**Who it is for**
- Small research stations and charter vessels that take one guest or scientist down with a pilot, to look around and to pick up samples.
- Product: a personal submarine for two, with a five-function manipulator arm. Premium class; six a year.

**Dive**
- 100 m in sea water, 8 hours a dive.
- 2 knots held, 2.5 knots in a short dash; it must hover, rise, sink and move sideways.
- Both people need a clear view ahead, up, down and to the sides.
- Crew with gear: 100 to 180 kg together.

**Arm**
- 10 kg at full reach, 1.2 m or more ahead of the bow.
- Grasps objects up to 80 mm thick.

**Safety**
- Pressure hull to ASME PVHO-1.
- Air for 96 hours in reserve after a full dive.
- Returns to the surface with no electric power.
- On calm water, with one person on deck, the hatch sill stays 350 mm clear.
- Way in at least 450 mm wide.

**Ship and road**
- At most 5 m long without the arm, 2.55 m wide, and 2.1 m high standing on deck with the hatch shut.
- Lifted by a 4 t crane with a four-leg sling and 25 mm shackle pins.
- The ship has a charger for 130 V DC batteries, and supplies air and oxygen at 200 bar.

**Maker**
- A small metal fabrication shop. It has no room for glass laminating, and costly moulds can't be paid back over six craft a year.

# The design

**What the dive asks**

At 100 m the sea presses with 1.0 MPa. The other cases are a lift in which two of four sling legs carry everything, the arm at full stretch, a person on deck, and a dive that ends without power.

**A clear ball for two**

A steel cabin with ports is easier to build, but its frames cut the view. A clear cylinder carries about twice a sphere's wall stress at the same radius. I take an acrylic sphere, 1,440 mm outside with a 60 mm wall. Its mean stress is 1.0 × 720² / (720² − 660²) = 6.3 MPa.

It comes as two certified hemispheres on a ground 316 ring, each with a gasket and an O-ring, so each dome can shrink freely. The hatch ring and bottom plate sit on cones that point at the sphere's centre, so the thrust meets each seat squarely.

The 6061 lid is 50 mm thick over most of a 500 mm passage. As a simply supported plate it sees 1.24 × 1.0 × (250/50)² = 31 MPa, doubled at the shaft's bore. Three geared pawls lock it, and a sensor bars the venting of the air bags until it is shut.

**Weighing nothing under water**

The craft displaces 3,330 L, or 3,413 kg of sea water. I estimate 3,233 kg empty; with a crew of 170 kg it floats 10 kg light. Flooding the 42 L trim tank makes it heavy. Two stacks of steel plates suit other crews: each plate weighs 10.4 kg in water, and none to twelve cover about 210 down to 90 kg.

Closed-cell foam supplies the missing lift. Empty steel tanks would need pressure walls of their own.

**Air at the surface, inside the width**

Hard tanks need airtight shells, which bolted covers don't give. Four rubber bags in slim floats add about 470 L, and the covers only have to hold their shape. Larger floats would raise the deck but use up the road width; these reach 2,310 mm over their hoops. The price is a deck that lies awash.

**Thrust past the cabin**

Five thrusters share one pattern: a frameless motor in oil, driving the propeller directly. Gearing would add wear and another oil space. Each gives 9.5 N m at 2,000 rpm, or 2 kW. An angular-contact pair takes thrust both ways.

The surge pair should push 950 N at 2.3 knots. Two knots then takes 4 × (2/2.3)³ = 2.6 kW. The 2.5-knot dash needs 9.5 × (2.5/2.3)² = 11 N m a motor against a 19 N m peak.

An upright heave jet 531 mm from the middle would strike the sphere. I lean the pair outward by 42°, through windows in the side walls. Together they lift 950 × cos 42° = 706 N; against each other they push 636 N sideways. A fifth thruster swings the stern.

**An arm steered by eye**

Geared electric joints would need a motor, a reducer and a rotary seal at each axis. Three 25 mm hydraulic cylinders at 160 bar push 7.9 kN and pull 6.0 kN; check valves hold the load.

- **Shoulder:** 10 kg at 1.29 m takes 126 N m, and I estimate about 90 more for the links in air. The rating is 270 N m at the shortest lever.
- **Elbow:** about 140 N m against 160, by the same estimate.
- **Slew:** with the craft tilted 15°, about 60 N m against 90.
- **Wrist:** 10 kg held 200 mm off the axis takes 20 N m against the orbital motor's 30.
- **Jaw:** 3.8 kN on two levers of 24.7 mm gives 3.8/2 × 24.7/80 = 0.59 kN at each tip.

Link plates are 8 mm 6061. Hardened axles run in phenolic bushes that may run wet. In the shoulder the cylinder pushes 216/0.07 = 3.1 kN at full reach, or about 8 MPa on each bush; the rated torque at the shortest lever takes 270/0.036 = 7.5 kN, or about 20 MPa. The 42 × 5 mm bow tube sees some 90 MPa if one leg carries the whole arm in air.

**A frame from tube and plate**

A welded 316 keel, floor and side walls carry everything. Sawn tube and laser-cut plate need no moulds. With two legs lifting 3,484 kg at 2 g, each 30 mm eye bears 34 kN / (25 × 30) = 45 MPa on its pin, before the sling's angle is added.

Covers are thermoformed ASA, which asks for draft and wide rounds but only a simple plug. Ducts and propellers are sintered PA12, since thirty a year won't pay for a mould. Cone seats, pod caps and thruster housings are turned, so that their round seats share one axis. Acrylic domes, motors, cylinders, valves, cells and bottles are bought.

**Power, gas and lines**

Four pods under the floor hold 40 kWh at 130 V, matching the ship's charger. Over 8 hours that is 5 kW, which leaves 2.4 kW at 2 knots for losses and the cabin. A fifth pod holds the drives.

Cables run along the floor; six cable and seven tube fittings pass through the bottom plate. Seven of the arm's nine hoses loop over the slew and shoulder axes.

Oxygen is 34 L × 200 bar = 6,800 L, and two people use about 60 L an hour. Lithium hydroxide curtains take up CO2 without a fan. A hand valve fills the bags, and a hand pump drops a steel weight that frees 150 kg.

**Building it and opening it again**

The frame is welded first. The drive pod, thrusters, foam, bottles, bow frame and floats follow, then the cell pods. The lower dome goes in with its furniture, and the upper one closes it. Arm, cowl, steps and trim plates come last.

The drive rack draws out aft, 450 mm in place. A cell module is longer than the gap between the pods' caps, so a cell pod must be lowered before it is opened.

**The brief, line by line**

- **Size:** met, 4,310 mm long without the arm, 2,310 wide and 1,839 from keel to hatch handles.
- **Lift:** the declared 3,484 kg suits the crane, and the 28 mm eyes take the 25 mm pins. Strength is to be tested by a proof lift. I estimate up to 190 MPa in eyes of 20 mm at 2 g on two legs, and 316 yields at 205, so they are 30 mm thick: 190 × 20/30 = 127 MPa. The jaw of a shackle with such a pin is about 36 mm wide.
- **Way in:** met at the hatch ring, 500 mm. The open lid's inner handwheel overhangs the front edge by about 40 mm, some 0.3 m higher up, so people have to lean aft there. That leaves 460 mm. The lid opens to 110° for it: at 105° the wheel would overhang by about 60 mm and leave 440, not 450. The wheel's edge is 270 mm above the hinge and the stops bear 27 mm below it, so 1 mm of error there uses up the 10 mm to spare. The stops need a tolerance that allows for this, or setting on assembly.
- **Crew range:** met by calculation; a trim dive must confirm it.
- **Depth and PVHO-1:** to be tested and surveyed. I expect 190 m without yielding.
- **Speed, hovering, rising, sinking, moving sideways and 8 hours:** to be tested. The aft floats take much of the stern thruster's jet. What is left to swing the stern must be worked out before release; if it is too little, that thruster has to move.
- **View:** met ahead, up past the hatch and to the sides, broken by the equator rings. Missed downward, where the deck's collar and the floors block most of it; the bow camera has to help there. Will that do for the buyer, or must the collar and the floors be cut back, the pods and foam beneath them moved, and the lost lift and strength made up elsewhere?
- **Arm:** reach met, 1.35 m ahead of the bow. The jaw opens to 100 mm at its tips. Gripping faces that ran straight along the fingers would splay by about 28° each on an 80 mm load, and wet steel lacks a friction of tan 28° = 0.53. So each face leans back by 31.5° below a ridge 8 mm from the tip. With the fingers turned out by as much, the ridges stand 16 − 16 × cos 31.5° + 72 × sin 31.5° = 40 mm from the middle, and the faces lie flat on 80 mm. The grasp itself is to be tested. The 10 kg lift is met by calculation. There are no encoders, and the jaw opens if oil pressure fails.
- **Reserve air:** to be tested. Oxygen lasts 6,800/60 = 113 hours against 8 + 96. That spares 560 L, or 16 bar in the bottles; whether the regulators still feed at that pressure is to be settled with their maker. Two people give off about 4,900 L of CO2 in 96 hours, which is all that I estimate 12 kg of curtains to take up. So the two cases hold 8 kg each: 4,900 × 16/12 = 6,530 L, or 128 hours. The price is cabin room, since they stand 90 mm higher behind the shoulders than cases of 6 kg.
- **Return without power:** to be tested.
- **Sill:** to be tested; I estimate 385 mm with a person on deck. Boarding is for calm water only, and stability is slimmest with someone on the top step after the weight has gone. Once it has gone, the steps must stay empty and the hatch shut until the crane holds the craft, unless fire or foul air drives the crew out.
- **Ship's supplies:** met, 130 V and 200 bar.
- **Cost:** not costed.

**Next: none of this is in the model yet**

1. Before release, work out stability without the weight, and what the stern thruster has left to swing the stern.
2. Ask the buyer about the view.
3. Give the hinge stops a tolerance, or have them set on assembly.
4. Ask the oxygen regulators' maker whether they still feed at 16 bar.

design.py (build123d, millimetres) builds the pieces and their assembly, and ends with product, the parts list, where each made piece names the folder of its shop programs. Its other words: bodies: what moves as one, the first standing still; joins: how the copies of a body hold; joints: a tree, each at 0 in the pose drawn; stops: copies that meet at the end of a range; loops: pins that close a linkage; couples: gears, screws, belts and cables; springs: their two ends; cables: drawn only; order: each copy with the way it comes from, and how far; show: about six seconds of the product at work; stands: false if it is held, hung or bolted down; carries: the load of its use; yearly: how many are made in a year; spec: the ratings, loads, sizes and flows of such a product; drives: what moves each axis; tools: tool points with their payload; balances: it walks, flies, swims or balances. Part 1 of 7:

FILE: design.py
"""Two-person acrylic submersible with a five-function manipulator. x points aft, y to starboard; the craft hovers with its fingertips at the sea bed."""
import math
from functools import cache

from build123d import *



def sin(a):
    return math.sin(math.radians(a))


def cos(a):
    return math.cos(math.radians(a))


def tan(a):
    return math.tan(math.radians(a))


def polar(r, a):
    return r * cos(a), r * sin(a)


def circle_of(r, count, start=0.0):
    return [polar(r, start + 360 * k / count) for k in range(count)]


def grid(xs, ys):
    return [(x, y) for x in xs for y in ys]


def fore_and_aft(*xs):
    return sorted({end * x for end in (-1, 1) for x in xs})


SS, AL, AL_SHEET, POM, BRONZE = "stainless steel 316", "aluminium 6061-T6", "aluminium 5052-H32", "acetal (POM)", "phosphor bronze"
PIN_STEEL, LAMINATE = "stainless steel 420", "phenolic laminate"
YELLOW, YELLOW_PAINT, BLACK, CHARCOAL, SLATE, GREY = "#d2d000 plastic", "#d2d000 paint", "#141414 paint", "#2b2b2d paint", "#4b5256 paint", "#77736f paint"
WHITE, ORANGE, BLUE, RED, STAINLESS, RUBBER = "#e8eaec paint", "#d9730d paint", "#5a56a8 paint", "#d01010 paint", "stainless steel", "black rubber"

# Metric screws: pitch, clearance hole, socket cap head, key, hexagon across flats, nut height. All are A4-70, and set with thread locker in tapped holes.
PITCH = {3: 0.5, 4: 0.7, 5: 0.8, 6: 1.0, 8: 1.25, 10: 1.5, 12: 1.75, 16: 2.0, 20: 2.5}
CLEAR = {3: 3.4, 4: 4.5, 5: 5.5, 6: 6.6, 8: 9, 10: 11, 12: 13.5, 16: 17.5}
CAP_HEAD = {3: 5.5, 4: 7, 5: 8.5, 6: 10, 8: 13, 10: 16, 12: 18}
KEY = {3: 2.5, 4: 3, 5: 4, 6: 5, 8: 6, 10: 8, 12: 10}
FLATS = {4: 7, 5: 8, 6: 10, 8: 13, 10: 16, 12: 18}
NUT_H = {5: (4.7, 6.2), 6: (5.2, 7), 8: (6.8, 9.2), 10: (8.4, 11.4), 12: (10.8, 14.4)}  # the hexagon, and with its nylon collar
BUTTON_HEAD = {4: 7.6, 5: 9.5, 6: 10.5, 8: 14, 10: 17.5}
BEARING_GRIP = 0.01  # N7 seats in aluminium, on the radius
EDGE_BREAK = 0.3  # on the open edges of pieces that are too large to tumble: brushed on cut plate, milled on the hatch lid
SIDES = (-1, 1)  # port and starboard, or fore and aft
BASE = (Align.CENTER, Align.CENTER, Align.MIN)

# ---- Guards and floats. A float's own frame: x from amidships toward its nose, y up the guard's plane, z across it.
LENGTH = 4310
GUARD_Y, GUARD_Z, GUARD_LEAN = 1055, 330, 10  # the lower run, and the lean of the guard's plane
GUARD_D, GUARD_WALL, GUARD_BEND, GUARD_H = 55, 3, 160, 630
GUARD_START, GUARD_RISE = 200, 28
GUARD_KNEE = round(LENGTH / 2 - GUARD_D / 2 - GUARD_BEND + GUARD_BEND / tan(GUARD_RISE / 2) - GUARD_H / tan(GUARD_RISE))
GUARD_TIP = GUARD_KNEE + GUARD_H / tan(GUARD_RISE)  # where the slant and the upper run would meet
HOOP_D, HOOP_WALL, HOOP_BULGE, HOOP_LIFT, HOOP_X = 40, 2, 123, 6.5, (255, 1150)  # lifted off the guard's centre, so that the shell slides in under it
HOOP_R, HOOP_END = ((GUARD_H / 2) ** 2 + HOOP_BULGE**2) / (2 * HOOP_BULGE) + HOOP_LIFT, 28  # the rolls leave its ends straight
HOOP_ARC = math.degrees(math.asin(GUARD_H / 2 / (HOOP_R - HOOP_LIFT)))  # to each side of its crown
RIM_T, RIM_W, RIM_END, RIM_CORNER, BAG_T = 4, 36, 25, 110, 2  # rim plate and bag panels
SHELL_WALL, SHELL_R, SHELL_SINK, SHELL_END, SHELL_ROUND = 4.6, 410, 310, 48, 105
SHELL_KNEE, SHELL_NOSE = (1340, 315, -280, 385), (1972, 464, -68, 126)  # two balls (x, y, z, r) that the tapered end touches
SHELL_GAP, SHELL_ROLL, SHELL_BLEND, SHELL_SHEET = GUARD_D / 2 + 2, 17, 7, 5  # the sheet thins to the wall in forming
BOLT_IN, NOSE_BOLT_X, LIMITER_D = 43, 1700, 8
SHELL_BOLTS = grid((480, 1000), (BOLT_IN, GUARD_H - BOLT_IN)) + [(NOSE_BOLT_X, GUARD_H - BOLT_IN), (NOSE_BOLT_X, (NOSE_BOLT_X - GUARD_KNEE) * tan(GUARD_RISE) + BOLT_IN / cos(GUARD_RISE)), (75, 72), (75, GUARD_H - 72)]
BAG_PORT, SHELL_DRAINS = (580, 520), [(x, 130) for x in HOOP_X]  # the port lies high, so that the bag empties
BAG_RELIEF, RELIEF_BORE = (900, 320), 40  # spills the 9 L/s by which a full bag swells near the surface
RELIEF_VENTS = [(BAG_RELIEF[0] + x, BAG_RELIEF[1] + y) for x, y in circle_of(24, 3)]
PAD_X, PAD_FROM, PAD_TO, PAD_T, PAD_CORNER = (355, 1055), -9, 29, 3, 40
STAY_T, STAY_H, LOW_STAY_X, TOP_STAY_X = 20, 40, HOOP_X, (HOOP_X[0], 700)
WALL_Y, WALL_T = 770, 8
LOW_STAY_L, TOP_STAY_L = GUARD_Y - WALL_Y - WALL_T, GUARD_Y - GUARD_H * sin(GUARD_LEAN) - WALL_Y - WALL_T

COWL_Z, COWL_SHEET, COWL_WALL, COWL_DRAFT, COWL_ROUND = 1095, 7, 5, 2.6, 38
COLLAR_R, WELL_R, WELL_ROUND, COLLAR_ARC, WAIST_R, FLANK = 915, 795, 26, 55, 1100, 17  # the hot sheet wants a wide round at the wells
FLANK_X = (COLLAR_R + WAIST_R) * cos(COLLAR_ARC) - WAIST_R * sin(FLANK)  # where the deck's straight side begins
FLANK_Y = (COLLAR_R + WAIST_R) * sin(COLLAR_ARC) - WAIST_R * cos(FLANK)
DECK_H, DECK_SLOPE, TRANSOM_X, TRANSOM_RAKE = 192, 1.4, 2150, 34
RECESS_X, RECESS_D, RECESS_FOOT_R = 1335, 256, 118  # the buoy's well goes right through
BEAM_Y = 199
DECK_SCREWS = grid(range(1130, 1700, 140), (-BEAM_Y, BEAM_Y))  # each bears 200 N of the foam's lift
CHANNEL_X, CHANNEL_W = (1080, 2020), 58  # the only rooms that the foam leaves in the cowl, for the deck beams and stern struts
COWL_VENTS, COWL_VENT_D = [(1790, side * BEAM_Y) for side in SIDES], 16  # at the crown of each channel, so that no air is taken down
COLLAR_POST, COLLAR_POST_D, COLLAR_LUG_T = (0, 850), 20, 8  # holds the collar down against the 450 N that its foam lifts
BUOY_D, BUOY_H, BUOY_BODY_D, BUOY_BODY_H, BUOY_Z = 176, 253, 216, 165, 1085  # 7.7 L lift 49 N, and take 150 m of 2 mm line up 125 m in a knot of current
BUOY_SCREWS, BUOY_LINE, BUOY_RELEASE_D, BUOY_RELEASE_H, BUOY_SEAT_T = ((0, -25), (0, 25)), (0, 55), 70, 50, 8
TREAD_T = 2
TREAD_EDGE = [(1085, 190, 300), (900, 385, 500), (610, 572, 12), (690, 592, 60), (1060, 440, 600), (1755, 250, 20)]
SKIRT_T, SKIRT_R, SKIRT_LAP = 4, 260, 45
SKIRT_EDGE = [(-150, -SKIRT_LAP), (1200, -SKIRT_LAP), (1380, 30), (1360, 52, 20), (900, 125, 600), (700, 225, 300), (630, 340, 20), (330, 320), (60, 205, 300), (-60, 105, 300), (-150, 10)]
SKIRT_BOLTS = [(u, -25) for u in (60, 540, 1020)]

# ---- Stepped fairing behind the cabin: two rolled cheeks and three treads
STEP_Z, STEP_T, CHEEK_T = (1618, 1868, 2080), 8, 5
STEP_X = ((790, 905), (555, 690), (385, 548))
CHEEK_R, CHEEK_CENTRE, CHEEK_AXIS = 830, (430, 400, 1460), (0.89, 0.36, 0.29)  # the port cheek's inner face
CHEEK_EDGE = [(1012, 1316), (972, 1460, 700), (910, STEP_Z[0]), (792, STEP_Z[0]), (760, 1745, 700), (694, STEP_Z[1]), (556, STEP_Z[1]), (552, STEP_Z[2]), (350, STEP_Z[2]),
              (312, 1945), (400, 1840, 600), (490, 1705, 650), (556, 1540, 650), (592, 1396), (722, 1396), (722, 1310)]  # seen from the side
FOOT_T, FOOT_X, FOOT_BOLTS = 10, 975, [polar(765, a) for a in (-22.5, -7.5, 7.5, 22.5)]
LEDGE_X, LEDGE_Z, LEDGE_W, LEDGE_T = (735, 1008), 1317, 16, 5  # along the foot of each cheek

# ---- Main frame, welded from 316 tube and plate
KEEL_W, KEEL_Z, KEEL_H, RIB_X = 448, 250, 400, (-1325, -420, 420, 1325)
TUBE, TUBE_WIDE, TUBE_WALL = 50, 100, 5
FLOOR_Z, FLOOR_T, FLOOR_X = KEEL_Z + KEEL_H, 6, 1290
FLOOR_TOP = FLOOR_Z + FLOOR_T
FLOOD_D, RIB_FLOOD_Y, OUTRIGGER_FLOOD = 12, 100, 100  # the wide tubes flood and drain; the round and square ones are welded shut, and bear 80 MPa at most
LONGERON_L, LONGERON_Y, LONGERON_Z = 2680, KEEL_W / 2 - 1.5 * TUBE, (KEEL_Z + 1.5 * TUBE, FLOOR_Z - 1.5 * TUBE)
OUTRIGGER_L = WALL_Y - KEEL_W / 2
WALL_X, WALL_CREST, WALL_END_Z, WALL_CHIN_Z, WALL_FOOT = 1490, 400, 762, 620, (1210, 290)
CAPPING_W, CAPPING_T, CAPPING_BEND = 70, 6, 60
WALL_TOP = COWL_Z - CAPPING_T
SILL_X, SILL_W, SILL_Z = 180, 285, 298
POST_R, POST_ANGLES, POST_PAD_T, POST_BOLT_X = 756, (-105, -60, 60, 105), 10, 46
EYE_Y, EYE_HOLE, EYE_L, EYE_T, EYE_PAD = 700, 28, 110, 30, (120, 145, 20)  # each eye stands in the plane of its sling, on a pad across the outrigger that is welded to the side wall too
TOWER_X, DECK_BEAM_X, HANGER_X, HANGER_RAKE = 1325, (1090, 1780), 1885, 22.5
STUB_L, STERN_BAR_AT, STERN_BAR_HALF, STRUT_Y, STRUT_Z, STRUT_T = 195, (2134, 1008), 480, 176, 1175, 20
STANCHION_D, STANCHION_WALL, STANCHION_AT = 25, 2, (38, 815)
ANODE, ANODE_AT, KNEE, KNEE_T = (150, 60, 25), ((-1260, 520), (1260, 520), (1260, 680)), (140, 100), 10
CABLE_WAY, BAG_WAY, VENT_BOX, VENT_AT = (230, 320), (BAG_PORT[0], 812), (70, 40, 30), (-320, 1040)  # the vents open above the bags
CABLE_WAY_D, BAG_WAY_D = 70, 30
WEIGHT, WEIGHT_Z, RELEASE_H, BRIDGE_T, RELEASE_BOLTS = (640, 230, 150), 255, 195, 12, grid((-35, 35), (-35, 35))  # drop weight
TANK_X, CRADLE_X, BOSS_AT, BOSS_H, TRIM_VALVE_D = 620, (720, 1120), 50, 12, 70  # trim tank
TRANSOM_FACE, TRANSOM_T, SOCKET_Z = RIB_X[-1] + TUBE_WIDE / 2, 20, 320  # the socket's height above the keel
BALLAST, BALLAST_FOOT, BALLAST_BOLTS = (430, 265, 150), 5, [(y, 240) for y in (-140, 0, 140)]  # on the transom, under the cowl's foam: it levels the craft and stiffens it
TRIM_PLATE, TRIM_PLATES, TRIM_STUDS, TRIM_STUD_L = (400, 200, 20), 2, ((-130, 0), (130, 0)), 150  # two stacks of up to six plates, both in reach on deck
STERN_STACK_Z, BOW_STACK_AT, TRIM_SEAT = 115, (-1185, 50), (300, 50, 15)  # on the ballast, and on a seat on the floor behind the bow frame
SOCKET_D, SOCKET_H, SOCKET_EAR, SOCKET_SCREWS = 56, 50, 8, ((-38, 0), (38, 0))

# ---- Buoyancy
# The craft displaces 3330 L (3413 kg of sea water) and weighs 3233 kg with its cables, oil and paint. With a crew of 170 kg it hovers level: 10 kg light with the 42 L trim tank dry, 33 kg heavy with it flooded.
# Each trim plate weighs 10.4 kg in water, so that none to six a stack suit a crew of 210 to 90 kg. The centre of buoyancy lies 223 over that of gravity.
# The four bags add 470 L at the surface, where the hatch's sill stands 460 clear and the deck is awash. GM is then 126, and 75 with a person on the top step. The drop weight frees 150 kg.
FOAM_DENSITY = 0.2  # closed-cell PVC, sold cut to size
FOAM = {"flank": (410, 105, 420), "chine": (840, 165, 185), "wing": (640, 95, 350), "bilge": (395, 135, 350), "keel": (575, 440, 195),
        "tower": (550, 190, 435), "stern": (365, 138, 435)}
FLANK_FOAM_X, CHINE_FOAM_X, WING_FOAM_X, BILGE_FOAM_X, KEEL_FOAM_X, FOAM_FOOT = (355, 805), 702, 800, (-1072, -672, 672), -762, 295
FLANK_FOAM_Z, BILGE_FOAM_Y = FOAM_FOOT + FOAM["chine"][2] + 2, KEEL_W / 2 + 6
# Glue only beds the blocks: screws hold those on the walls, and rods those under and over the floor. The keel's are shut in.
WALL_FOAM = {"flank": (FLANK_FOAM_X, FLANK_FOAM_Z, 1), "chine": ((CHINE_FOAM_X,), FOAM_FOOT, 1), "wing": ((WING_FOAM_X,), FOAM_FOOT, -1)}  # stations, foot, outside or inside
FOAM_SCREW_L, FOAM_GRIP, FOAM_POCKET, FOAM_WASHER, BILGE_POCKET, BILGE_ROD_L, TOWER_ROD_L, TOWER_ROD_Z = 100, 90, 32, (9, 28, 3), 20, 365, 1000, 950

# ---- Pods: four for cells under the floor, one for the drives above it
POD_D, POD_WALL, POD_L, SHORT_POD_L, POD_Y, POD_X, POD_STANDOFF = 273, 5, 1100, 600, 520, 290, 200
DRIVE_POD_X, SADDLE_X, DRIVE_SADDLE_X, SADDLE_T = 1320, (600, 1180), (950, 1230), 10  # the drive pod opens aft: its rack draws out 450, past the fuses and contactors
POD_BORE, POD_U, POD_Z = POD_D - 2 * POD_WALL, 12, FLOOR_Z - POD_STANDOFF
POD_U_Y = (POD_D + POD_U) / 2
FLANGE_D, FLANGE_T, CAP_T, CAP_SPIGOT, CAP_BOLTS = 318, 20, 20, 18, circle_of(149, 6)
POD_NECK = 40  # keeps the weld away from the cap's seal
BAND_W, BAND_T, BAND_R = 20, 5, POD_D / 2 + 0.1  # a strap over the seam of each cell pod's dome
CAP_PLUGS = [(x, y) for y in (5, 50) for x in (-90, -45, 0, 45, 90)] + [(x, 95) for x in (0, -45, 45)]
CELL_RELIEF, DRIVE_RELIEF = (0, 50), (0, -95)
TRAY_T, TRAY_W, TRAY_L, TRAY_Y, TRAY_LIP, TRAY_BOLTS = 3, 210, 660, -32, 42, [(x, -58) for x in (-60, 60)]
DRIVE_AT, CONTACTOR_AT = [(-52, z) for z in (310, 450, 590)] + [(52, z) for z in (450, 590)], [(52, z) for z in (215, 273, 331)]
FEEDER_AT, FUSE_AT, CONVERTER_AT = (52, 72), (52, 144), (-52, 75)
INSULATION_AT, PRECHARGE_AT, SMALL_BOX = (-52, 150), (-52, 213), (80, 55, 35)
TRAY_UNITS = [*DRIVE_AT, *CONTACTOR_AT, FEEDER_AT, FUSE_AT, CONVERTER_AT, INSULATION_AT, PRECHARGE_AT]
DRIVE_BOX, CONTACTOR_BOX, FEEDER_BOX, FUSE_BOX, CONVERTER_BOX = (90, 125, 55), (70, 55, 70), (90, 55, 45), (90, 80, 45), (90, 85, 40)
SHOE_T, SHOE_Z, SHOE_TAPS = 20, (180, 340, 480), ((-60, 0), (60, 0))
UNIT_TAPS = ((-25, 0), (25, 0))

# ---- Gas bottles on the floor
BOTTLE_D, BOTTLE_Y, BOTTLE_Z, LONG_BOTTLE_L, SHORT_BOTTLE_L, BOTTLE_END = 190, 535, 760, 1370, 780, 560
STRAP_X, STRAP_W, STRAP_T, STRAP_BEND, STRAP_FOOT, STRAP_LUG = 1090, 30, 4, 8, 30, 22
STRAP_R, NECK_D, NECK_L, FORK_T = (BOTTLE_D + STRAP_T) / 2, 32, 10, 8  # the fork has 1 of room to the shoulder and to the valve
STRAP_BOLT_Y, CHOCK_X, CHOCK_T, CHOCK_SQUEEZE = STRAP_R + STRAP_BEND + 16, (760, 1235), 20, 1.5
BOTTLE_VALVE_D, SENDER_AT, SENDER_H = 48, 26, 45  # each bottle's valve carries a pressure sender
BLOW_BOX, BLOW_X, JUNCTION_BOX, JUNCTION_X = (150, 70, 60), -650, (200, 110, 55), -880  # ballast valves and junction box
TRANSDUCER_AT, TRANSDUCER_D, TRANSDUCER_H = (-960, -215), 70, 80

# ---- Bow frame and what it carries
BOW_D, BOW_WALL, BOW_BEND, BOW_X, BOW_TOP, BOW_HALF, BOW_SLANT, BOW_END, BOW_BAR_Z = 42, 5, 90, -2040, 950, 280, 30, -1100, 802
BOW_Y, BOW_SLEEVE_D = WALL_Y + WALL_T + BOW_D / 2, 16
BOW_Z, BOW_BOLT_X = BOW_TOP - (BOW_Y - BOW_HALF) * tan(BOW_SLANT), (-1450, -1140)
BOW_BAR_HALF = BOW_HALF + (BOW_TOP - BOW_D / 2 / cos(BOW_SLANT) - BOW_BAR_Z) / tan(BOW_SLANT)
LAMP_H, BOW_LAMP_Y, COLLAR_LAMP, LAMP_WAY = 52, 132, (-700, 470), (-675, 522)
CAMERA_Y, SONAR_X, MOUNT_T, MOUNT_TAPS = 235, -1890, 6, ((-32, 0), (32, 0))

# ---- Cabin. Heights in this block are taken from the sphere's centre.
SPHERE_R, SPHERE_WALL, SPHERE_Z = 720, 60, 1340
RING_R, RING_BORE_R, RING_H, RING_SCREWS = 790, 722, 52, circle_of(768, 24)
# The equator, as ASME PVHO-1 has it: each dome bears through a gasket on one solid ring, is sealed by an O-ring in its flange, and is free to shrink
# At 100 m the domes press 1.7 MN through the ring, 6.5 MPa on the gaskets, and draw in by 0.9 mm.
SEAT_R, SEAT_H, GASKET_R, GASKET_T, GASKET_FITTED = 650, 14, (656, 721), 1, 0.85
DOME_Z, DOME_FLANGE_R, DOME_FLANGE_Z, DOME_SEAL_R, DOME_SEAL_GAP = SEAT_H / 2 + GASKET_FITTED, 738, 30, 727, 5.4
FLANGE_PAD_R, FLANGE_PAD_T, REBATE_R, REBATE_Z = (724, 737), 4, 742, 33.5
SEAT_OUT_R = REBATE_R - 0.5  # it centres both outer rings, which are closed round it to size
RING_TOP, RING_BOTTOM = SPHERE_Z + RING_H, SPHERE_Z - RING_H
CONE_R, CONE_Z, CONE_FOOT = 320, 645, 590  # polar seats: the metal runs on past the acrylic's inner edge, which draws in at depth
CONE_ANGLE = math.degrees(math.atan(CONE_R / CONE_Z))  # radial, as ASME PVHO-1 has it: each cone's apex is the sphere's centre
PASSAGE_R, SPIGOT_Z, RIM_R, RIM_Z, RIM_BEVEL, LID_Z = 250, 585, 365, 649, 8, 668
CONE_FOOT_R, CONE_TOP_R = CONE_FOOT * tan(CONE_ANGLE), RIM_Z * tan(CONE_ANGLE)
NECK_R, RETAINER_R, RETAINER_T, RETAINER_RAMP, RETAINER_SCREWS = 283, 300, 12, 3, circle_of(267, 9, 20)
GROOVE_R, GROOVE_W, GROOVE_DEPTH, HATCH_CORD = 276, 9.5, 6, 7
GLAND_R, GLAND_W = 300, 7.5  # a three-cornered gland in each cone, for an O-ring against the acrylic
GLAND_Z, GLAND_H = (GLAND_R + GLAND_W) / tan(CONE_ANGLE), GLAND_W / tan(CONE_ANGLE)
GLAND_MID = (GLAND_W + GLAND_H - math.hypot(GLAND_W, GLAND_H)) / 2  # from its corner to the cord's centre
PENETRATOR_R, PENETRATOR_H, PENETRATOR_STEM, PLUG_DROP = 90, 28, 85, 18  # the stems end 20 inside the hull, under the floor's openings
CABLE_PORTS = {"supply": 315, "control": 45, "board 1": 135, "board 2": 105, "lamps": 255, "data": 225}  # their angles
VALVE_ROWS, VALVE_PITCH = (-180, -222), 50  # the stop valves stand in the open, between the seats and the console
FLUID_PORTS = {name: (x, VALVE_PITCH * (k - (len(row) - 1) / 2)) for x, row in zip(VALVE_ROWS, (("port oxygen", "weight", "buoy", "starboard oxygen"), ("air in", "sea", "air out"))) for k, name in enumerate(row)}
VALVE_FOOT, VALVE_OUTLET, VALVE_H = 12, 32, 68  # on the stem; from the valve's foot
PORTS = {name: polar(PENETRATOR_R, a) for name, a in CABLE_PORTS.items()} | FLUID_PORTS
FLOOR_LEGS, LEG_D, LEG_WALL, LEG_H = circle_of(190, 4, 45), 25, 8, 65
COOLER, COOLER_AT = (130, 70, 22), (195, 0)  # gives the air conditioner's 750 W to the sea, through the bottom plate
HULL_ANODE_D, HULL_ANODE_T, LID_ANODE_AT = 50, 10, (185, 0)  # lid and bottom plate sit in acrylic, and need anodes of their own
EAR_T, EAR_REACH = 4, 9

# ---- Hatch and its lock
LID_R, LID_T, LID_BEVEL = 315, 32, 10
LID_TOP = LID_Z + LID_T
LID_BOSS_R, LID_IN, LID_FLAT_X = 235, LID_TOP - 50, -294  # 50 thick over the passage: 63 MPa at the shaft's bore at 100 m
CABIN_VALVE_AT = (-185, 0)
LID_SEAM_R, LID_SEAM_W, LID_SEAM_DEPTH = 243, 6, 2
HINGE_X, HINGE_Z, HINGE_OPEN, HINGE_Y, HINGE_T, HINGE_GAP, HINGE_GRIP, HINGE_D = -323, 704, 110, 133, 20, 3.2, 25, 16
TAIL_L, TAIL_W, HINGE_STOP = 34, 16, (18, 16)  # each arm's tail lands flat on a block, 27 under the axis: 3.3 kN when a person leans on the open lid
LUG_Y = HINGE_Y - HINGE_T - HINGE_GAP
LUG_SCREWS, HINGE_ARM_SCREWS = grid((HINGE_X - 10, HINGE_X + 10), (-LUG_Y, LUG_Y)), (90, 180)
BALANCER_D, BALANCER_L, KNUCKLE_L, LEAF_T = 50, 190, 80, 8  # lid and lock weigh 53 kg, 165 N m about the hinge; the barrel holds 130 cm3 of spring, 150 J
BALANCER_FOOT, BALANCER_LEAF = [(-22, y) for y in (-26, 26)], [(62, y) for y in (-60, 60)]  # its screws, from the hinge
HANDLE_X, HANDLE_Y, HANDLE_D, HANDLE_H, HANDLE_BEND = 130, 265, 14, 42, 21
WHEEL_D, WHEEL_T, WHEEL_RIM, LOCK_D, WHEEL_LIFT = 216, 10, 13, 25, 25  # fingers have 25 round both wheels
SQUARE, SQUARE_D, SQUARE_L = 17, 23, WHEEL_T - 0.5  # the shaft's ends, as DIN 79: 50 MPa on the hubs at 45 N m
SPACER_H, SHIM, LOCK_CLIP = 10, (25.2, 35, 1), (23.9, 29, 1.2)  # shim and circlip bear the sea's 490 N on the shaft
WHEEL_ROUND, LOCK_BUSH_D, LOCK_BUSH_L, LOCK_LEAD_D, LOCK_SEALS = 4, 30, 14, 27.5, (LID_IN + 14, LID_IN + 31)
MODULE, PINION_TEETH, GEAR_TEETH, BACKLASH, GEAR_T, GEAR_ANGLES = 2, 18, 90, 0.16, 12, (0, 120, 240)  # lock
GEAR_R = MODULE * (PINION_TEETH + GEAR_TEETH) / 2
LIP_Z = SPIGOT_Z - RETAINER_T
GEAR_Z = LIP_Z - 5
PAWL_L, PAWL_W, PAWL_T, PAWL_TURN, PAWL_SCREWS, STOP_D, STUD_D = 168, 50, 14, 90, ((30, 0), (62, 0)), 18, 24
THRUST_X, THRUST_L = 154, 35  # a screw in each pawl rides up the retainer's ramp; it is set on assembly, so that the lid shuts metal to metal
PAWL_Z, LOCK_FOOT = GEAR_Z - PAWL_T, 515
PAWL_BUSH_D, PAWL_BUSH_L, PAWL_FLANGE_T, STUD_COLLAR_D = 30, 80, 3, 40  # the seal cocks each pawl with 100 N m: 4 MPa on its bush
STUD_FOOT = PAWL_Z - PAWL_FLANGE_T - 0.1
STOP_REACH = 100
STOPS = [(x * cos(a) - y * sin(a), x * sin(a) + y * cos(a)) for a in GEAR_ANGLES for x, y in ((GEAR_R + STOP_REACH, -(PAWL_W + STOP_D) / 2), (GEAR_R - (PAWL_W + STOP_D) / 2, STOP_REACH))]  # two to each pawl
LOCK_SENSOR, LOCK_SENSOR_GAP, LOCK_SENSOR_HOLES = (14, 40, 20), 2, ((0, -14), (0, 14))  # hangs under the lip, and faces the rear pawl's tip only when the hatch is shut and locked
LOCK_SENSOR_X = GEAR_R + PAWL_L + LOCK_SENSOR_GAP + LOCK_SENSOR[0] / 2

# ---- Inside the cabin
CABIN_FLOOR_R, CABIN_FLOOR_T, CABIN_WAY_D = 392, 10, 230  # a step on the footwell's edge bends it 2 at most; the acrylic is 10 away
TRIM_GAP = 50  # degrees of the edge that are left bare, behind the battery
VALVE_WELL, TUBE_WAYS, TUBE_WAY_D = (-244, -158, -100, 100, 20), [(-312, side * 110) for side in SIDES], 30
CABIN_FLOOR_Z = SPHERE_Z - SPIGOT_Z + LEG_H
CABIN_TOP = CABIN_FLOOR_Z + CABIN_FLOOR_T
SHEET_T, SHEET_BEND = 5, 8
PEDESTAL_X, PEDESTAL_Y, PEDESTAL_H, PEDESTAL_FOOT = (-130, 220), 250, 80, 40  # leaves 980 from the cushion to the dome
PEDESTAL_SCREWS, SEAT_SCREWS = grid((-90, 180), (-PEDESTAL_Y - 26, PEDESTAL_Y + 26)), ((-35, 0), (125, 0))
SEAT_Y, SEAT_W, SEAT_X, SEAT_BACK_L, RECLINE, CUSHION_T = 200, 380, (-130, 250), 400, 10, 25
BREATHER_BOX, BREATHER_X, HOLDER_WALL, HOLDER_H = (200, 60, 115), 40, 2, 60  # beside each hip; it pulls straight up out of its holder
HOLDER_TAPS = [(x, -60) for x in (-50, 50)]  # from the set's middle
HOLDER_Y = SEAT_W / 2 + HOLDER_WALL + 3 + BREATHER_BOX[1] / 2
BACK_UNIT, BACK_UNIT_AT, BACK_TAPS = (240, 200, 110), 220, ((0, -80), (0, 80))
STORE_BOX, STORE_AT, STORE_TAPS = (300, 282, 180), 466, ((-100, 91), (100, 91))  # the emergency absorbent, behind each shoulder
CONSOLE_X, CONSOLE_W, CONSOLE_H, CONSOLE_FOOT, PANEL_L, PANEL_SLOPE = -340, 180, 330, 90, 285, 25
CONSOLE_SCREWS = [(CONSOLE_X + 78, y) for y in (-60, 60)]
PANEL_AT = {"screen": (0, 222), "stick": (-45, 52), "stop": (45, 52), "phone": (0, 125)}
UPSTAND_AT = {"switch": (305, 1), "monitor": (240, 1), "blow": (150, 1), "oxygen": (65, 1), "pump": (55, -1)}  # height, and aft or forward face
SCREWED_BEHIND = "switch", "monitor", "blow"
SCREEN_BOX, PHONE_BOX, STICK_BOX, STOP_BOX = (160, 105, 24), (150, 70, 45), (70, 60, 30), (66, 60, 40)
SWITCH_BOX, MONITOR_BOX, BLOW_VALVE_BOX, PUMP_BOX = (66, 34, 30), (130, 90, 40), (150, 80, 40), (80, 70, 60)
CONTROLLER_BOX, RESERVE_BOX, OXYGEN_BOX = (140, 80, 45), (240, 105, 160), (130, 70, 60)
FLOOR_BOXES = [(CONTROLLER_BOX, (35, -197), 0), (RESERVE_BOX, (324, 0), 90)]  # size, place, turn; all are screwed down from above
BOARD, BOARD_T, BOARD_LIFT = (110, 80), 1.6, 8
BOARD_HOLES = grid((5 - BOARD[0] / 2, BOARD[0] / 2 - 5), (5 - BOARD[1] / 2, BOARD[1] / 2 - 5))
BOARD_AT, BOARD_TURN = [(-55, 197), (65, 197)], 180
BOARD_SUPPLY, BOARD_BUS, BOARD_OUTPUTS = (-38, -31), (30, -33), (0, 32)  # the middles of its terminals

# ---- Thrusters, five of one pattern. Own frame: z from the nose to the propeller
SURGE_Y, SURGE_Z, SWAY_Z = 500, 918, 765  # the side thruster swings the stern
# The heave pair leans outward, so that its jets pass the cabin and leave by the gap between the floats. Run against each other, the two push sideways.
HEAVE_Y, HEAVE_Z, HEAVE_CANT, HEAVE_FOOT = 531, 536, 42, 310
HEAVE_WINDOW, HEAVE_SLOT = (-135, 135, 610, 1000, 100), (-145, 220, 445, WALL_Y + 60, 50)  # in each side wall, and in the floor
BODY_D, BODY_BORE, NOSE_L, BODY_END, BODY_SCREW_R = 100, 82, 60, 245, 45.5
CLAMP_MID, CLAMP_PITCH, CLAMP_D, PLATE_T, MOUNT_SINK = 170, 90, 6, 8, BODY_D / 2
WEB_Z, STATOR_Z, STATOR_L, ROTOR_D = 100, 120, 100, 48
BELL_Z, BELL_FLANGE, BELL_END, SPIDER_T = 226, 10, 288, 8
TAIL_BEARING_Z, MAIN_BEARING_Z, SEAL_Z = WEB_Z + 4, 250, 279
THROAT_R = 13.5  # the shaft's clip needs 25 across, spread on its fitting cone
PROP_Z, PROP_L, PROP_R, PROP_PITCH, BLADES = 300, 50, 111, 190, 4
DUCT_Z, DUCT_L, DUCT_BORE, DUCT_D, STRUTS, PEG_D, PEG_L = 275, 110, 228, 262, 4, 8, 10
PEG_R, PEG_SLOT = DUCT_BORE / 2 + 9, (PEG_D + 1.2, PEG_D + 0.4)  # radial slots centre the duct, however it and its struts shrink; glue fills them
NOSE_SCREW_ANGLE, NOSE_GRIP, NOSE_FLUTE_W = 30, 12, 8  # the heads of the nose's screws lie in open flutes
NOSE_SCREWS, BELL_SCREWS = circle_of(BODY_SCREW_R, 3, NOSE_SCREW_ANGLE), circle_of(BODY_SCREW_R, 4, 45)
PLUG_Z, PLUG_SEAT, PLUG_SPOT, SHAFT_END = 86, BODY_D / 2 - 2, 26, 376
BODY_ANODE, BODY_ANODE_ANGLE = (24, 36, 10), 45  # the clamps are sleeved, so each housing has its own zinc

# ---- Manipulator. A link's own frame: x along it, y toward its belly, z to port. Cylinders
SLEW_X, ARM_Y, SHOULDER_Z, SHOULDER_OUT = -2130, -520, 955, 75
UPPER_PITCH, ELBOW_BEND, JAW_OPEN = 12, 61, 20
SLEW_SWING, SHOULDER_DOWN, SHOULDER_UP, ELBOW_MOST, JAW_MOST = 60, 30, 60, 120, 36
BASE_L, BASE_W, BASE_T, BASE_TOP, BASE_GAP, BASE_NOSE, BASE_CHEEK_X, BASE_CHEEK_T, BASE_CHEEK_Y = 275, 136, 12, 13, 68, 28, 55, 20, 56
BASE_SOLE = BASE_TOP - BASE_GAP - BASE_T
BASE_SCREWS, BASE_BOLTS = grid((75, 165, 255), (-BASE_CHEEK_Y, BASE_CHEEK_Y)), grid([BOW_X - SLEW_X + s * 40 for s in SIDES], (-30, 30))
PACK_X, PACK_D, PACK_Z, PACK_TAPS, HOSE_WAY, RESERVOIR_X, VALVES_H = 252, 86, 95, ((252, -28), (252, 28)), (205, 20), (15, 115), 26
SLEW_CRANK, SLEW_ANCHOR, SHOULDER_LEVER, GUSSET_T, HOSE_LOOP = 34, (215, -9), 70, 20, 125
HEAD_W, HEAD_X, HEAD_Z, HEAD_LUG_T, HEAD_CLEVIS = 92, (-97, -50), (-90, 22), 20, 38
AXLE_D, AXLE_SPIGOT, BUSH_D, BUSH_FLANGE, EYE_W, EYE_R, EYE_BORE, EYE_BUSH_L = 16, 12, 20, 4, 19.5, 14, 18, 15
SLEW_D, SLEW_BUSH_D, BUSH_PLAY = 20, 24, 0.1  # the slew bushes bear 11 MPa with the rated load; the play allows for their press and for swelling
LINK_T, PANEL_T, UPPER_GAP, FORE_GAP = 8, 2, 100, 76
UPPER_L, FORE_L, WRIST_OFFSET = 377, 445, -51
ELBOW_ANCHOR, SHOULDER_PIN, BELLY_PIN, ELBOW_PIN = (78, -22), (289, 40), (119, 99), polar(55, -150)
UPPER_EDGE = [(-38, 0, 20), (6, -33, 40), (104, -43, 200), (264, -56, 200), (400, -42, 14), (412, 4, 20), (392, 24, 30), (122, 124, 18), (-24, 34, 25)]
UPPER_WINDOWS = [[(22, -8), (100, -4), (106, 78), (18, 24)], [(112, -12), (222, -22), (226, 44)], [(114, 2), (218, 58), (128, 84)], [(234, -24), (356, -12), (356, 6), (312, 20), (284, 24), (238, 52)]]
UPPER_PANEL = [(16, -16), (64, -36), (264, -34), (361, -18), (361, 12), (302, 55), (120, 116), (12, 28)]
FORE_EDGE = [(-66, -14, 14), (-60, -46, 14), (-8, -48, 20), (52, -104, 6), (211, -116, 6), (450, -94, 25), (474, -55, 20), (446, -12, 25), (335, 16, 40), (84, 10, 100), (4, 26, 22)]
FORE_WINDOWS = [[(30, -44), (72, -70), (84, -16)], [(84, -72), (236, -72), (96, -24)], [(108, -16), (248, -64), (268, -8)], [(260, -70), (360, -62), (364, -20), (326, -6), (280, -8)], [(372, -62), (416, -56), (376, -24)]]
FORE_PANEL = [(22, -44), (68, -80), (240, -80), (422, -64), (422, -44), (335, 2), (80, -4)]
COVER_T, COVER_SCREW_X = 3, (130, 390)
ARM_CYLINDER, SLEW_CYLINDER, BARREL_D, CYLINDER_BORE, ROD_D = (249, 102), (185, 60), 34, 25, 12  # (closed length, stroke)

# The wrist's own frame: z along the forearm from the wrist block's middle, x toward the belly
BLOCK_L, CAGE, CAGE_T, CAGE_END, MOTOR_Z, MOTOR_PLATE_T, CAGE_FLANGE_T = 40, 70, 4, 254, 174, 6, 8
CAGE_IN, CAGE_SCREWS = CAGE - 2 * CAGE_T, ((-12, 0), (12, 0))
FACE_WINDOWS, SIDE_WINDOWS = [(36, 104), (112, 128), (136, 156), (186, 218), (226, 248)], [(44, 90), (100, 136), (144, 168), (186, 244)]
BLOCK_SCREWS, MOTOR_SCREWS, WRIST_SCREWS = [(FORE_L, WRIST_OFFSET + s * 20) for s in SIDES], circle_of(21, 3, 90), circle_of(29, 4, 45)
FORE_DOWELS, CAGE_DOWELS, DOWEL_D, DOWEL_L = [(FORE_L - 12, WRIST_OFFSET + s * 22) for s in SIDES], ((-17, 12), (17, 12)), 5, 16  # they carry the wrist's moments
WRIST_R, PORT_SEAT, PORT_SPOT, PORT_SEAL = 24, 22.5, 15, (8.7, 14, 1)
WRIST_TOP, WRIST_END, UNION_Z, SPINDLE_TOP, COUPLING_Z, PALM_Z, PALM_T = 198, 294, 238, 184, 191, 340, 12
WRIST_BUSH_D, WRIST_BUSH_L = 37, 7  # both lie on the sea's side of the union's seals, and run wet
PISTON_BORE, PISTON_FLOOR, PISTON_H, JAW_HOSE_WAY = 18, 276, 10, (24, 24)
PALM_SCREWS, CHEEK_SCREWS, PALM_W, PALM_CHEEK_T = grid((-12, 12), (-10, 10)), [(s * 22, PALM_Z + PALM_T / 2) for s in SIDES], 32, 6
FINGER_AT, FINGER_T, FINGER_LEVER, FINGER_L, LINK_L, JAW_LINK_T, CROSS_X, CROSS_FOOT = (16, 398), 20, polar(26, JAW_MOST / 2), 80, 26, 5, 41, 11
GRIP_LEAN = 31.5  # below its ridge a finger's gripping face leans back, so that it lies flat on an 80 mm load
FINGER_PIN = PALM_W, PALM_CHEEK_T, 8, 6  # between the cheeks, in each, and the two diameters
FINGER_WASHER = 16, 8.2, (PALM_W - FINGER_T) / 2 - 0.1
JAW_SPRING = {"wire": 2.5, "outer": 17.2, "active_coils": 10, "free_length": 62}  # opens the jaw with 100 N at the least


def frame(origin, z=(0, 0, 1), x=None):
    """A place: its origin, and where its z and x axes point."""
    return Location(Plane(origin, x_dir=x or ((0, 1, 0) if abs(z[0]) > 0.999 else (1, 0, 0)), z_dir=z))


def facing(origin, z):
    return Plane(frame(origin, z))


def outline(*corners, plane=Plane.XY):
    """A sketch through corners (x, y), or (x, y, radius) where it is rounded."""
    with BuildSketch(plane) as sketch:
        with BuildLine():
            Polyline(*[c[:2] for c in corners], close=True)
        make_face()
        for c in corners:
            if len(c) > 2:
                fillet(sketch.vertices().sort_by_distance((c[0], c[1], 0))[0], c[2])
    return sketch.sketch


def oblong(x0, x1, y0, y1, r=0, plane=Plane.XY):
    return outline(*[(*c, r) if r else c for c in ((x0, y0), (x1, y0), (x1, y1), (x0, y1))], plane=plane)


def section(*corners):
    """Half the section of a round piece, as (r, z) corners, to revolve about z."""
    return outline(*corners, plane=Plane.XZ)


def groove(r, depth, z, width):
    return (r, z - width / 2), (r - depth, z - width / 2), (r - depth, z + width / 2), (r, z + width / 2)


def disc(d, inner=0, at=(0, 0), plane=Plane.XY):
    with BuildSketch(plane) as sketch:
        with Locations(at):
            Circle(d / 2)
            if inner:
                Circle(inner / 2, mode=Mode.SUBTRACT)
    return sketch.sketch


def hexagon(flats, z):
    with BuildSketch(Plane.XY.offset(z)) as sketch:
        RegularPolygon(flats / 2, 6, major_radius=False)
    return sketch.sketch


def cutter(*corners):
    """The room that a drill leaves: (r, z) corners turned about z."""
    return Solid.revolve(Face(Wire.make_polygon([(r, 0, z) for r, z in corners])), 360, Axis.Z)


def sink(tool, points, plane):
    add([plane.location * Pos(*p) * tool for p in points], mode=Mode.SUBTRACT)


def holes(d, points, plane=Plane.XY, depth=None):
    """Holes from the plane into the piece: right through, or to a depth with the drill's point."""
    if depth is None:
        sink(cutter((0, 4000), (d / 2, 4000), (d / 2, -4000), (0, -4000)), points, plane)
    else:
        sink(cutter((0, 0), (d / 2, 0), (d / 2, -depth), (0, -depth - 0.3 * d)), points, plane)


def taps(d, points, plane, depth):
    """Blind tapped holes: the thread to its depth, then two pitches of the tap drill and its point."""
    core, floor = (d - PITCH[d]) / 2, depth + 2 * PITCH[d]
    sink(cutter((0, 0), (d / 2, 0), (d / 2, -depth), (core, -depth), (core, -floor), (0, -floor - 0.6 * core)), points, plane)


def countersinks(d, points, plane, depth):
    """Clearance holes with seats for ISO 10642 heads."""
    head, hole = 1.12 * d + 0.1, CLEAR[d] / 2
    sink(cutter((0, 0), (head, 0), (hole, hole - head), (hole, -depth), (0, -depth)), points, plane)


def break_edges(plate):
    """Chamfers all edges of a plate's two faces."""
    chamfer([edge for face in plate.faces().sort_by(SortBy.AREA)[-2:] for edge in face.edges()], EDGE_BREAK)


def curl(flat, radius, t):
    """Rolls a flat outline up about the x axis; what lies at y below 0 stays flat."""
    mean, outer, box = radius + t / 2, radius + t, flat.bounding_box()
    sweep_by = math.degrees(box.max.Y / mean)
    spot = lambda x, a: Vector(x, outer * sin(a), outer * (1 - cos(a)))
    view = Plane(spot(0, sweep_by / 2), x_dir=(1, 0, 0), z_dir=(0, -sin(sweep_by / 2), cos(sweep_by / 2)))
    seen = lambda p: view.from_local_coords((p.X, outer * sin(math.degrees(p.Y / mean) - sweep_by / 2), -outer))
    rolled = flat.faces()[0] & Pos(0, 2000) * Face.make_rect(8000, 4000)
    rim = Wire([Edge.make_spline([seen(e @ (k / 8)) for k in range(9)]) for e in rolled.faces()[0].outer_wire().edges()])
    drum = Face.extrude(Edge.make_three_point_arc(*[spot(box.min.X - 20, a) for a in (-5, sweep_by / 2, sweep_by + 5)]), (box.size.X + 40, 0, 0))
    skin = (drum & Solid.extrude(Face(rim), view.z_dir * 2 * outer)).faces()[0]
    add(Solid.thicken(skin, t if skin.normal_at().dot(view.z_dir) > 0 else -t))


def tube_path(corners, radius):
    with BuildLine() as line:
        FilletPolyline(*corners, radius=radius)
    return line.wire()


def bore_of(path, d, wall=0):
    """The section of a rod or tube at the start of its path."""
    return disc(d, d - 2 * wall if wall else 0, plane=Plane(path @ 0, z_dir=path % 0))


def hollow_bar(w, h, wall, length, start=0.0, end=0.0):
    """Rectangular tube along z, w along x; start and end are its mitres, which lean along x."""
    with BuildPart() as bar:
        extrude(oblong(-w / 2, w / 2, -h / 2, h / 2, 1.5 * wall, Plane.XY.offset(-w)), length + 2 * w)
        extrude(oblong(wall - w / 2, w / 2 - wall, wall - h / 2, h / 2 - wall, wall / 2, Plane.XY.offset(-w)), length + 2 * w, mode=Mode.SUBTRACT)
        split(bisect_by=Plane((0, 0, 0), z_dir=(-sin(start), 0, cos(start))))
        split(bisect_by=Plane((0, 0, length), z_dir=(sin(end), 0, -cos(end))))
    return bar.part


# ---- Standard parts


def shank(d, length):
    return (d / 2, -length + 0.6), (d / 2 - 0.6, -length), (0, -length)


@cache
def cap_screw(d, length):
    with BuildPart() as screw:
        revolve(section((0, d), (CAP_HEAD[d] / 2 - 0.1 * d, d), (CAP_HEAD[d] / 2, 0.9 * d), (CAP_HEAD[d] / 2, 0), (d / 2, 0), *shank(d, length)))
        extrude(hexagon(KEY[d], d), -0.55 * d, mode=Mode.SUBTRACT)
    return screw.part


@cache
def button_screw(d, length, flanged=False):
    r, rim = BUTTON_HEAD[d] / 2, [(BUTTON_HEAD[d] / 2, 0.16 * d), (1.11 * d, 0.16 * d), (1.11 * d, 0)]
    with BuildPart() as screw:
        revolve(section((0, 0.55 * d), (0.45 * r, 0.55 * d), (0.82 * r, 0.34 * d), *(rim if flanged else [(r, 0.1 * d), (r, 0)]), (d / 2, 0), *shank(d, length)))
        extrude(hexagon(0.62 * d, 0.55 * d), -0.35 * d, mode=Mode.SUBTRACT)
    return screw.part


@cache
def flat_screw(d, length):
    with BuildPart() as screw:
        revolve(section((0, 0), (1.12 * d, 0), (d / 2, -0.62 * d), *shank(d, length)))
        extrude(hexagon(0.62 * d, 0), -0.35 * d, mode=Mode.SUBTRACT)
    return screw.part


@cache
def hex_bolt(d, length):
    with BuildPart() as bolt:
        revolve(section((0, 0), (d / 2, 0), *shank(d, length)))
        extrude(hexagon(FLATS[d], 0), 0.64 * d)
    return bolt.part


@cache
def nut(d):
    with BuildPart() as part:
        extrude(hexagon(FLATS[d], 0), NUT_H[d][0])
        extrude(disc(0.9 * FLATS[d]), NUT_H[d][1])
        holes(d, [(0, 0)])
    return part.part


@cache
def thin_nut(d):
    with BuildPart() as part:
        extrude(hexagon(FLATS[d], 0), d / 2)
        holes(d, [(0, 0)])
    return part.part


@cache
def threaded_rod(d, length):
    with BuildPart() as rod:
        revolve(section((0, 0), (d / 2 - 0.6, 0), (d / 2, -0.6), *shank(d, length)))
    return rod.part

@cache
def set_screw(d, length):
    with BuildPart() as screw:
        revolve(section((0, 0), (d / 2, 0), *shank(d, length)))
        extrude(hexagon(d / 2, 0), -0.4 * length, mode=Mode.SUBTRACT)
    return screw.part


@cache
def grooved_pin(d, length, grooved):
    """The ridges beside its grooves stand proud over its middle, and bite into the hole."""
    start = (length - grooved) / 2
    with BuildPart() as pin:
        extrude(disc(d), length)
        extrude(disc(d + 0.04, plane=Plane.XY.offset(start)), grooved)
    return pin.part


@cache
def ring(inner, outer, height):
    """A washer, a bearing's ring or any plain sleeve; with no bore, a pin."""
    with BuildPart() as part:
        extrude(disc(outer, inner), height)
    return part.part


@cache
def race(inner, outer, height):
    """A ring of a ball bearing, with its edges broken."""
    with BuildPart() as part:
        extrude(disc(outer, inner), height)
        chamfer(part.edges().filter_by(GeomType.CIRCLE), 0.3)
    return part.part


@cache
def o_ring(bore, cord):
    with BuildPart() as part:
        Torus((bore + cord) / 2, cord / 2)
    return part.part


@cache
def grommet(bore, hole, t, lip=3):
    """Lines a hole in a plate that lies from z = 0 to t."""
    r = hole / 2 + lip
    with BuildPart() as part:
        revolve(section((bore / 2, -1.5), (r, -1.5), *groove(r, lip, t / 2, t), (r, t + 1.5), (bore / 2, t + 1.5)))
    return part.part


@cache
def unit_box(length, width, height, d=0, points=(), depth=8):
    """The case of a bought unit, with tapped holes in its underside."""
    with BuildPart() as case:
        extrude(oblong(-length / 2, length / 2, -width / 2, width / 2, min(length, width) / 12), height)
        chamfer(case.faces().sort_by(Axis.Z)[-1].edges(), min(length, width, height) / 20)
        if d:
            holes(d, points, Plane.XY.rotated((0, 180, 0)), depth)
    return case.part


def ears(length):
    return [(s * (length / 2 + EAR_REACH), 0) for s in SIDES]


@cache
def eared_box(length, width, height):
    """The case of a bought unit, with an ear at each end for an M5 screw."""
    with BuildPart() as case:
        add(unit_box(length, width, height))
        extrude(oblong(-length / 2 - 2 * EAR_REACH, length / 2 + 2 * EAR_REACH, -15, 15, 6), EAR_T)
        holes(CLEAR[5], ears(length))
    return case.part


def made(folder, material, finish, **more):
    return {"folder": folder, "material": material, "finish": finish, **more}


def bought(name, finish, material=None, grams=None, **more):
    return {"bought": name, "finish": finish, **({"material": material} if material else {}), **({"grams": grams} if grams else {}), **more}


def standard(name):
    return {"bought": name, "finish": STAINLESS, "material": SS}


def thread(male, d, start, end, pitch=None):
    return {"male": male, "d": d, "pitch": pitch or PITCH[d], "from": list(start), "to": list(end)}


def tapped(d, points, depth=8):
    return [thread(False, d, (*p, 0), (*p, depth)) for p in points]


# ---- Guards and floats


def guard_line(inset, corner=RIM_CORNER):
    """The outline that lies inset inside a guard's centre line, closed amidships."""
    return outline((RIM_END + inset - GUARD_D / 2, inset, corner), (GUARD_KNEE - inset * tan(GUARD_RISE / 2), inset, GUARD_BEND - inset),
                   (GUARD_TIP - inset / tan(GUARD_RISE / 2), GUARD_H - inset, GUARD_BEND - inset), (RIM_END + inset - GUARD_D / 2, GUARD_H - inset, corner))


GUARD_CORNERS = [(GUARD_START, 0, 0), (GUARD_KNEE, 0, 0), (GUARD_TIP, GUARD_H, 0), (GUARD_START, GUARD_H, 0)]


@cache
def make_guard():
    path = tube_path(GUARD_CORNERS, GUARD_BEND)
    with BuildPart() as guard:
        sweep(bore_of(path, GUARD_D, GUARD_WALL), path)
    return guard.part


def hoop_path():
    arc = Edge.make_three_point_arc(*[Vector(HOOP_BULGE + HOOP_LIFT - HOOP_R, GUARD_H / 2) + polar(HOOP_R, k * (HOOP_ARC - math.degrees(HOOP_END / HOOP_R))) for k in (-1, 0, 1)])
    return Wire([Edge.make_line(arc @ 0 - (arc % 0) * HOOP_END, arc @ 0), arc, Edge.make_line(arc @ 1, arc @ 1 + (arc % 1) * HOOP_END)])


@cache
def make_hoop():
    path = hoop_path()
    with BuildPart() as hoop:
        sweep(bore_of(path, HOOP_D, HOOP_WALL), path)
        holes(GUARD_D, [(0, 0), (0, GUARD_H)])  # coped to the guard
    return hoop.part


@cache
def make_rim_plate():
    with BuildPart() as rim:
        extrude(guard_line(GUARD_D / 2), RIM_T)
        extrude(guard_line(GUARD_D / 2 + RIM_W, 200), RIM_T, mode=Mode.SUBTRACT)
        break_edges(rim)
        holes(LIMITER_D + 0.2, SHELL_BOLTS)
    return rim.part


def bag_panel(port):
    with BuildPart() as panel:
        extrude(guard_line(SHELL_GAP), BAG_T)
        holes(LIMITER_D + 0.2, SHELL_BOLTS)
        if port:
            holes(12, [BAG_PORT])
            holes(RELIEF_BORE, [BAG_RELIEF])
    return panel.part


@cache
def make_outer_bag_panel():
    return bag_panel(False)


@cache
def make_inner_bag_panel():
    return bag_panel(True)


def pillow(inset):
    """The bulge of a float's shell, inset under its outer face: a round back with a rounded end, cut down to a tapered nose."""
    knee, nose = Vector(SHELL_KNEE[:3]), Vector(SHELL_NOSE[:3])
    span, big, small = (nose - knee).length, SHELL_KNEE[3] - inset, SHELL_NOSE[3] - inset
    taper = math.degrees(math.asin((big - small) / span))
    apex, tail = big / sin(taper), -1400
    with BuildPart() as cone:
        with BuildSketch(Plane(knee, x_dir=nose - knee, z_dir=(nose - knee).cross(Vector(0, 0, 1)))):
            with BuildLine():
                back = Polyline((span + small, 0), (tail, 0), (tail, (tail - apex) * tan(taper)))
                side = Spline(back @ 1, (span + small * sin(taper), -small * cos(taper)))
                RadiusArc(side @ 1, back @ 0, -small)
            make_face()
        revolve(axis=Axis(knee, nose - knee))
    with BuildPart() as back:
        middle = Plane((0, GUARD_H / 2, -SHELL_SINK), x_dir=(1, 0, 0), z_dir=(0, 1, 0))
        revolve(outline((SHELL_END + inset, 0), (2200, 0), (2200, SHELL_R - inset), (SHELL_END + inset, SHELL_R - inset, SHELL_ROUND - inset), plane=middle), Axis(middle.origin, (1, 0, 0)))
        add(cone.part, mode=Mode.INTERSECT)
        split(bisect_by=Plane.XY.offset(-2))
    return back.part


def shell_body(inset):
    """A shell as a solid, inset under its outer face: the bulge blends into a flange whose edge rolls down, to be trimmed at z = 0."""
    out, top, bulge = SHELL_ROLL - math.sqrt(SHELL_ROLL**2 - (SHELL_ROLL - SHELL_WALL) ** 2) - inset, SHELL_WALL - inset, pillow(inset)
    with BuildPart() as body:
        extrude(guard_line(SHELL_GAP - out, RIM_CORNER + out).moved(Pos(0, 0, -SHELL_ROLL)), SHELL_ROLL + top)
        fillet(body.faces().sort_by(Axis.Z)[-1].edges(), SHELL_ROLL - inset)
        add(bulge)
        fillet(body.faces().filter_by(Plane.XY).sort_by(Axis.Z)[-1].inner_wires()[0].edges(), SHELL_BLEND + inset)
    return body.part


@cache
def make_right_shell():
    outer, inner = shell_body(0), shell_body(SHELL_WALL)
    with BuildPart() as shell:
        add(outer)
        add(inner, mode=Mode.SUBTRACT)
        split(bisect_by=Plane.XY)
        holes(LIMITER_D + 0.2, SHELL_BOLTS)
        holes(25, [BAG_PORT, *RELIEF_VENTS])
        holes(14, SHELL_DRAINS)
    return shell.part


@cache
def make_left_shell():
    with BuildPart() as shell:
        add(make_right_shell())
        mirror(about=Plane.XY, mode=Mode.REPLACE)
    return shell.part


def pad_flat():
    return oblong(0, PAD_X[1] - PAD_X[0], 0, math.radians(PAD_TO - PAD_FROM) * (SHELL_R + PAD_T / 2), PAD_CORNER)


@cache
def make_step_pad():
    flat = pad_flat()
    with BuildPart() as pad:
        curl(flat, SHELL_R, PAD_T)
    return pad.part


def stay(length):
    with BuildPart() as bar:
        extrude(oblong(0, length - 20, -STAY_H / 2, STAY_H / 2), STAY_T)
        holes(GUARD_D, [(length, 0)])
        taps(10, [(0, 0)], facing((0, 0, STAY_T / 2), (-1, 0, 0)), 22)
    return bar.part


@cache
def make_low_stay():
    return stay(LOW_STAY_L)


@cache
def make_top_stay():
    return stay(TOP_STAY_L)


@cache
def tube_plug(d, wall, head):
    grip = d / 2 - wall - 0.2
    with BuildPart() as plug:
        revolve(section((0, -4), (grip - 1, -4), (grip, -3), (grip, 0), (d / 2, 0), (d / 2, head, head - 2), (0, head)))
    return plug.part


@cache
def bag_flange():
    with BuildPart() as flange:
        revolve(section((4, 0), (30, 0), (30, 3), (12, 6), (12, 16), (6, 16), (6, 36), (4, 36)))
    return flange.part


@cache
def bag_relief_valve():
    r = RELIEF_BORE / 2
    with BuildPart() as valve:
        revolve(section((r, 0), (45, 0), (45, 3), (28, 5), (28, 26, 4), (0, 26), (0, 20), (r, 20)))
    return valve.part


# ---- Collar, deck and steps

DECK = Pos(0, 0, DECK_H) * Rot(0, -DECK_SLOPE, 0)  # the deck's top face, in the cowl


def cowl_plan(inset, z):
    waist = polar(COLLAR_R - inset, COLLAR_ARC)
    flank = FLANK_X - inset * sin(FLANK), FLANK_Y - inset * cos(FLANK)
    stern = 2300, flank[1] - (2300 - flank[0]) * tan(FLANK)
    with BuildSketch(Plane.XY.offset(z)) as plan:
        with BuildLine():
            ThreePointArc(waist, (inset - COLLAR_R, 0), (waist[0], -waist[1]))
            for side in SIDES:
                RadiusArc((waist[0], side * waist[1]), (flank[0], side * flank[1]), -side * (WAIST_R + inset))
            Polyline(flank, stern, (stern[0], -stern[1]), (flank[0], -flank[1]))
        make_face()
    return plan.sketch
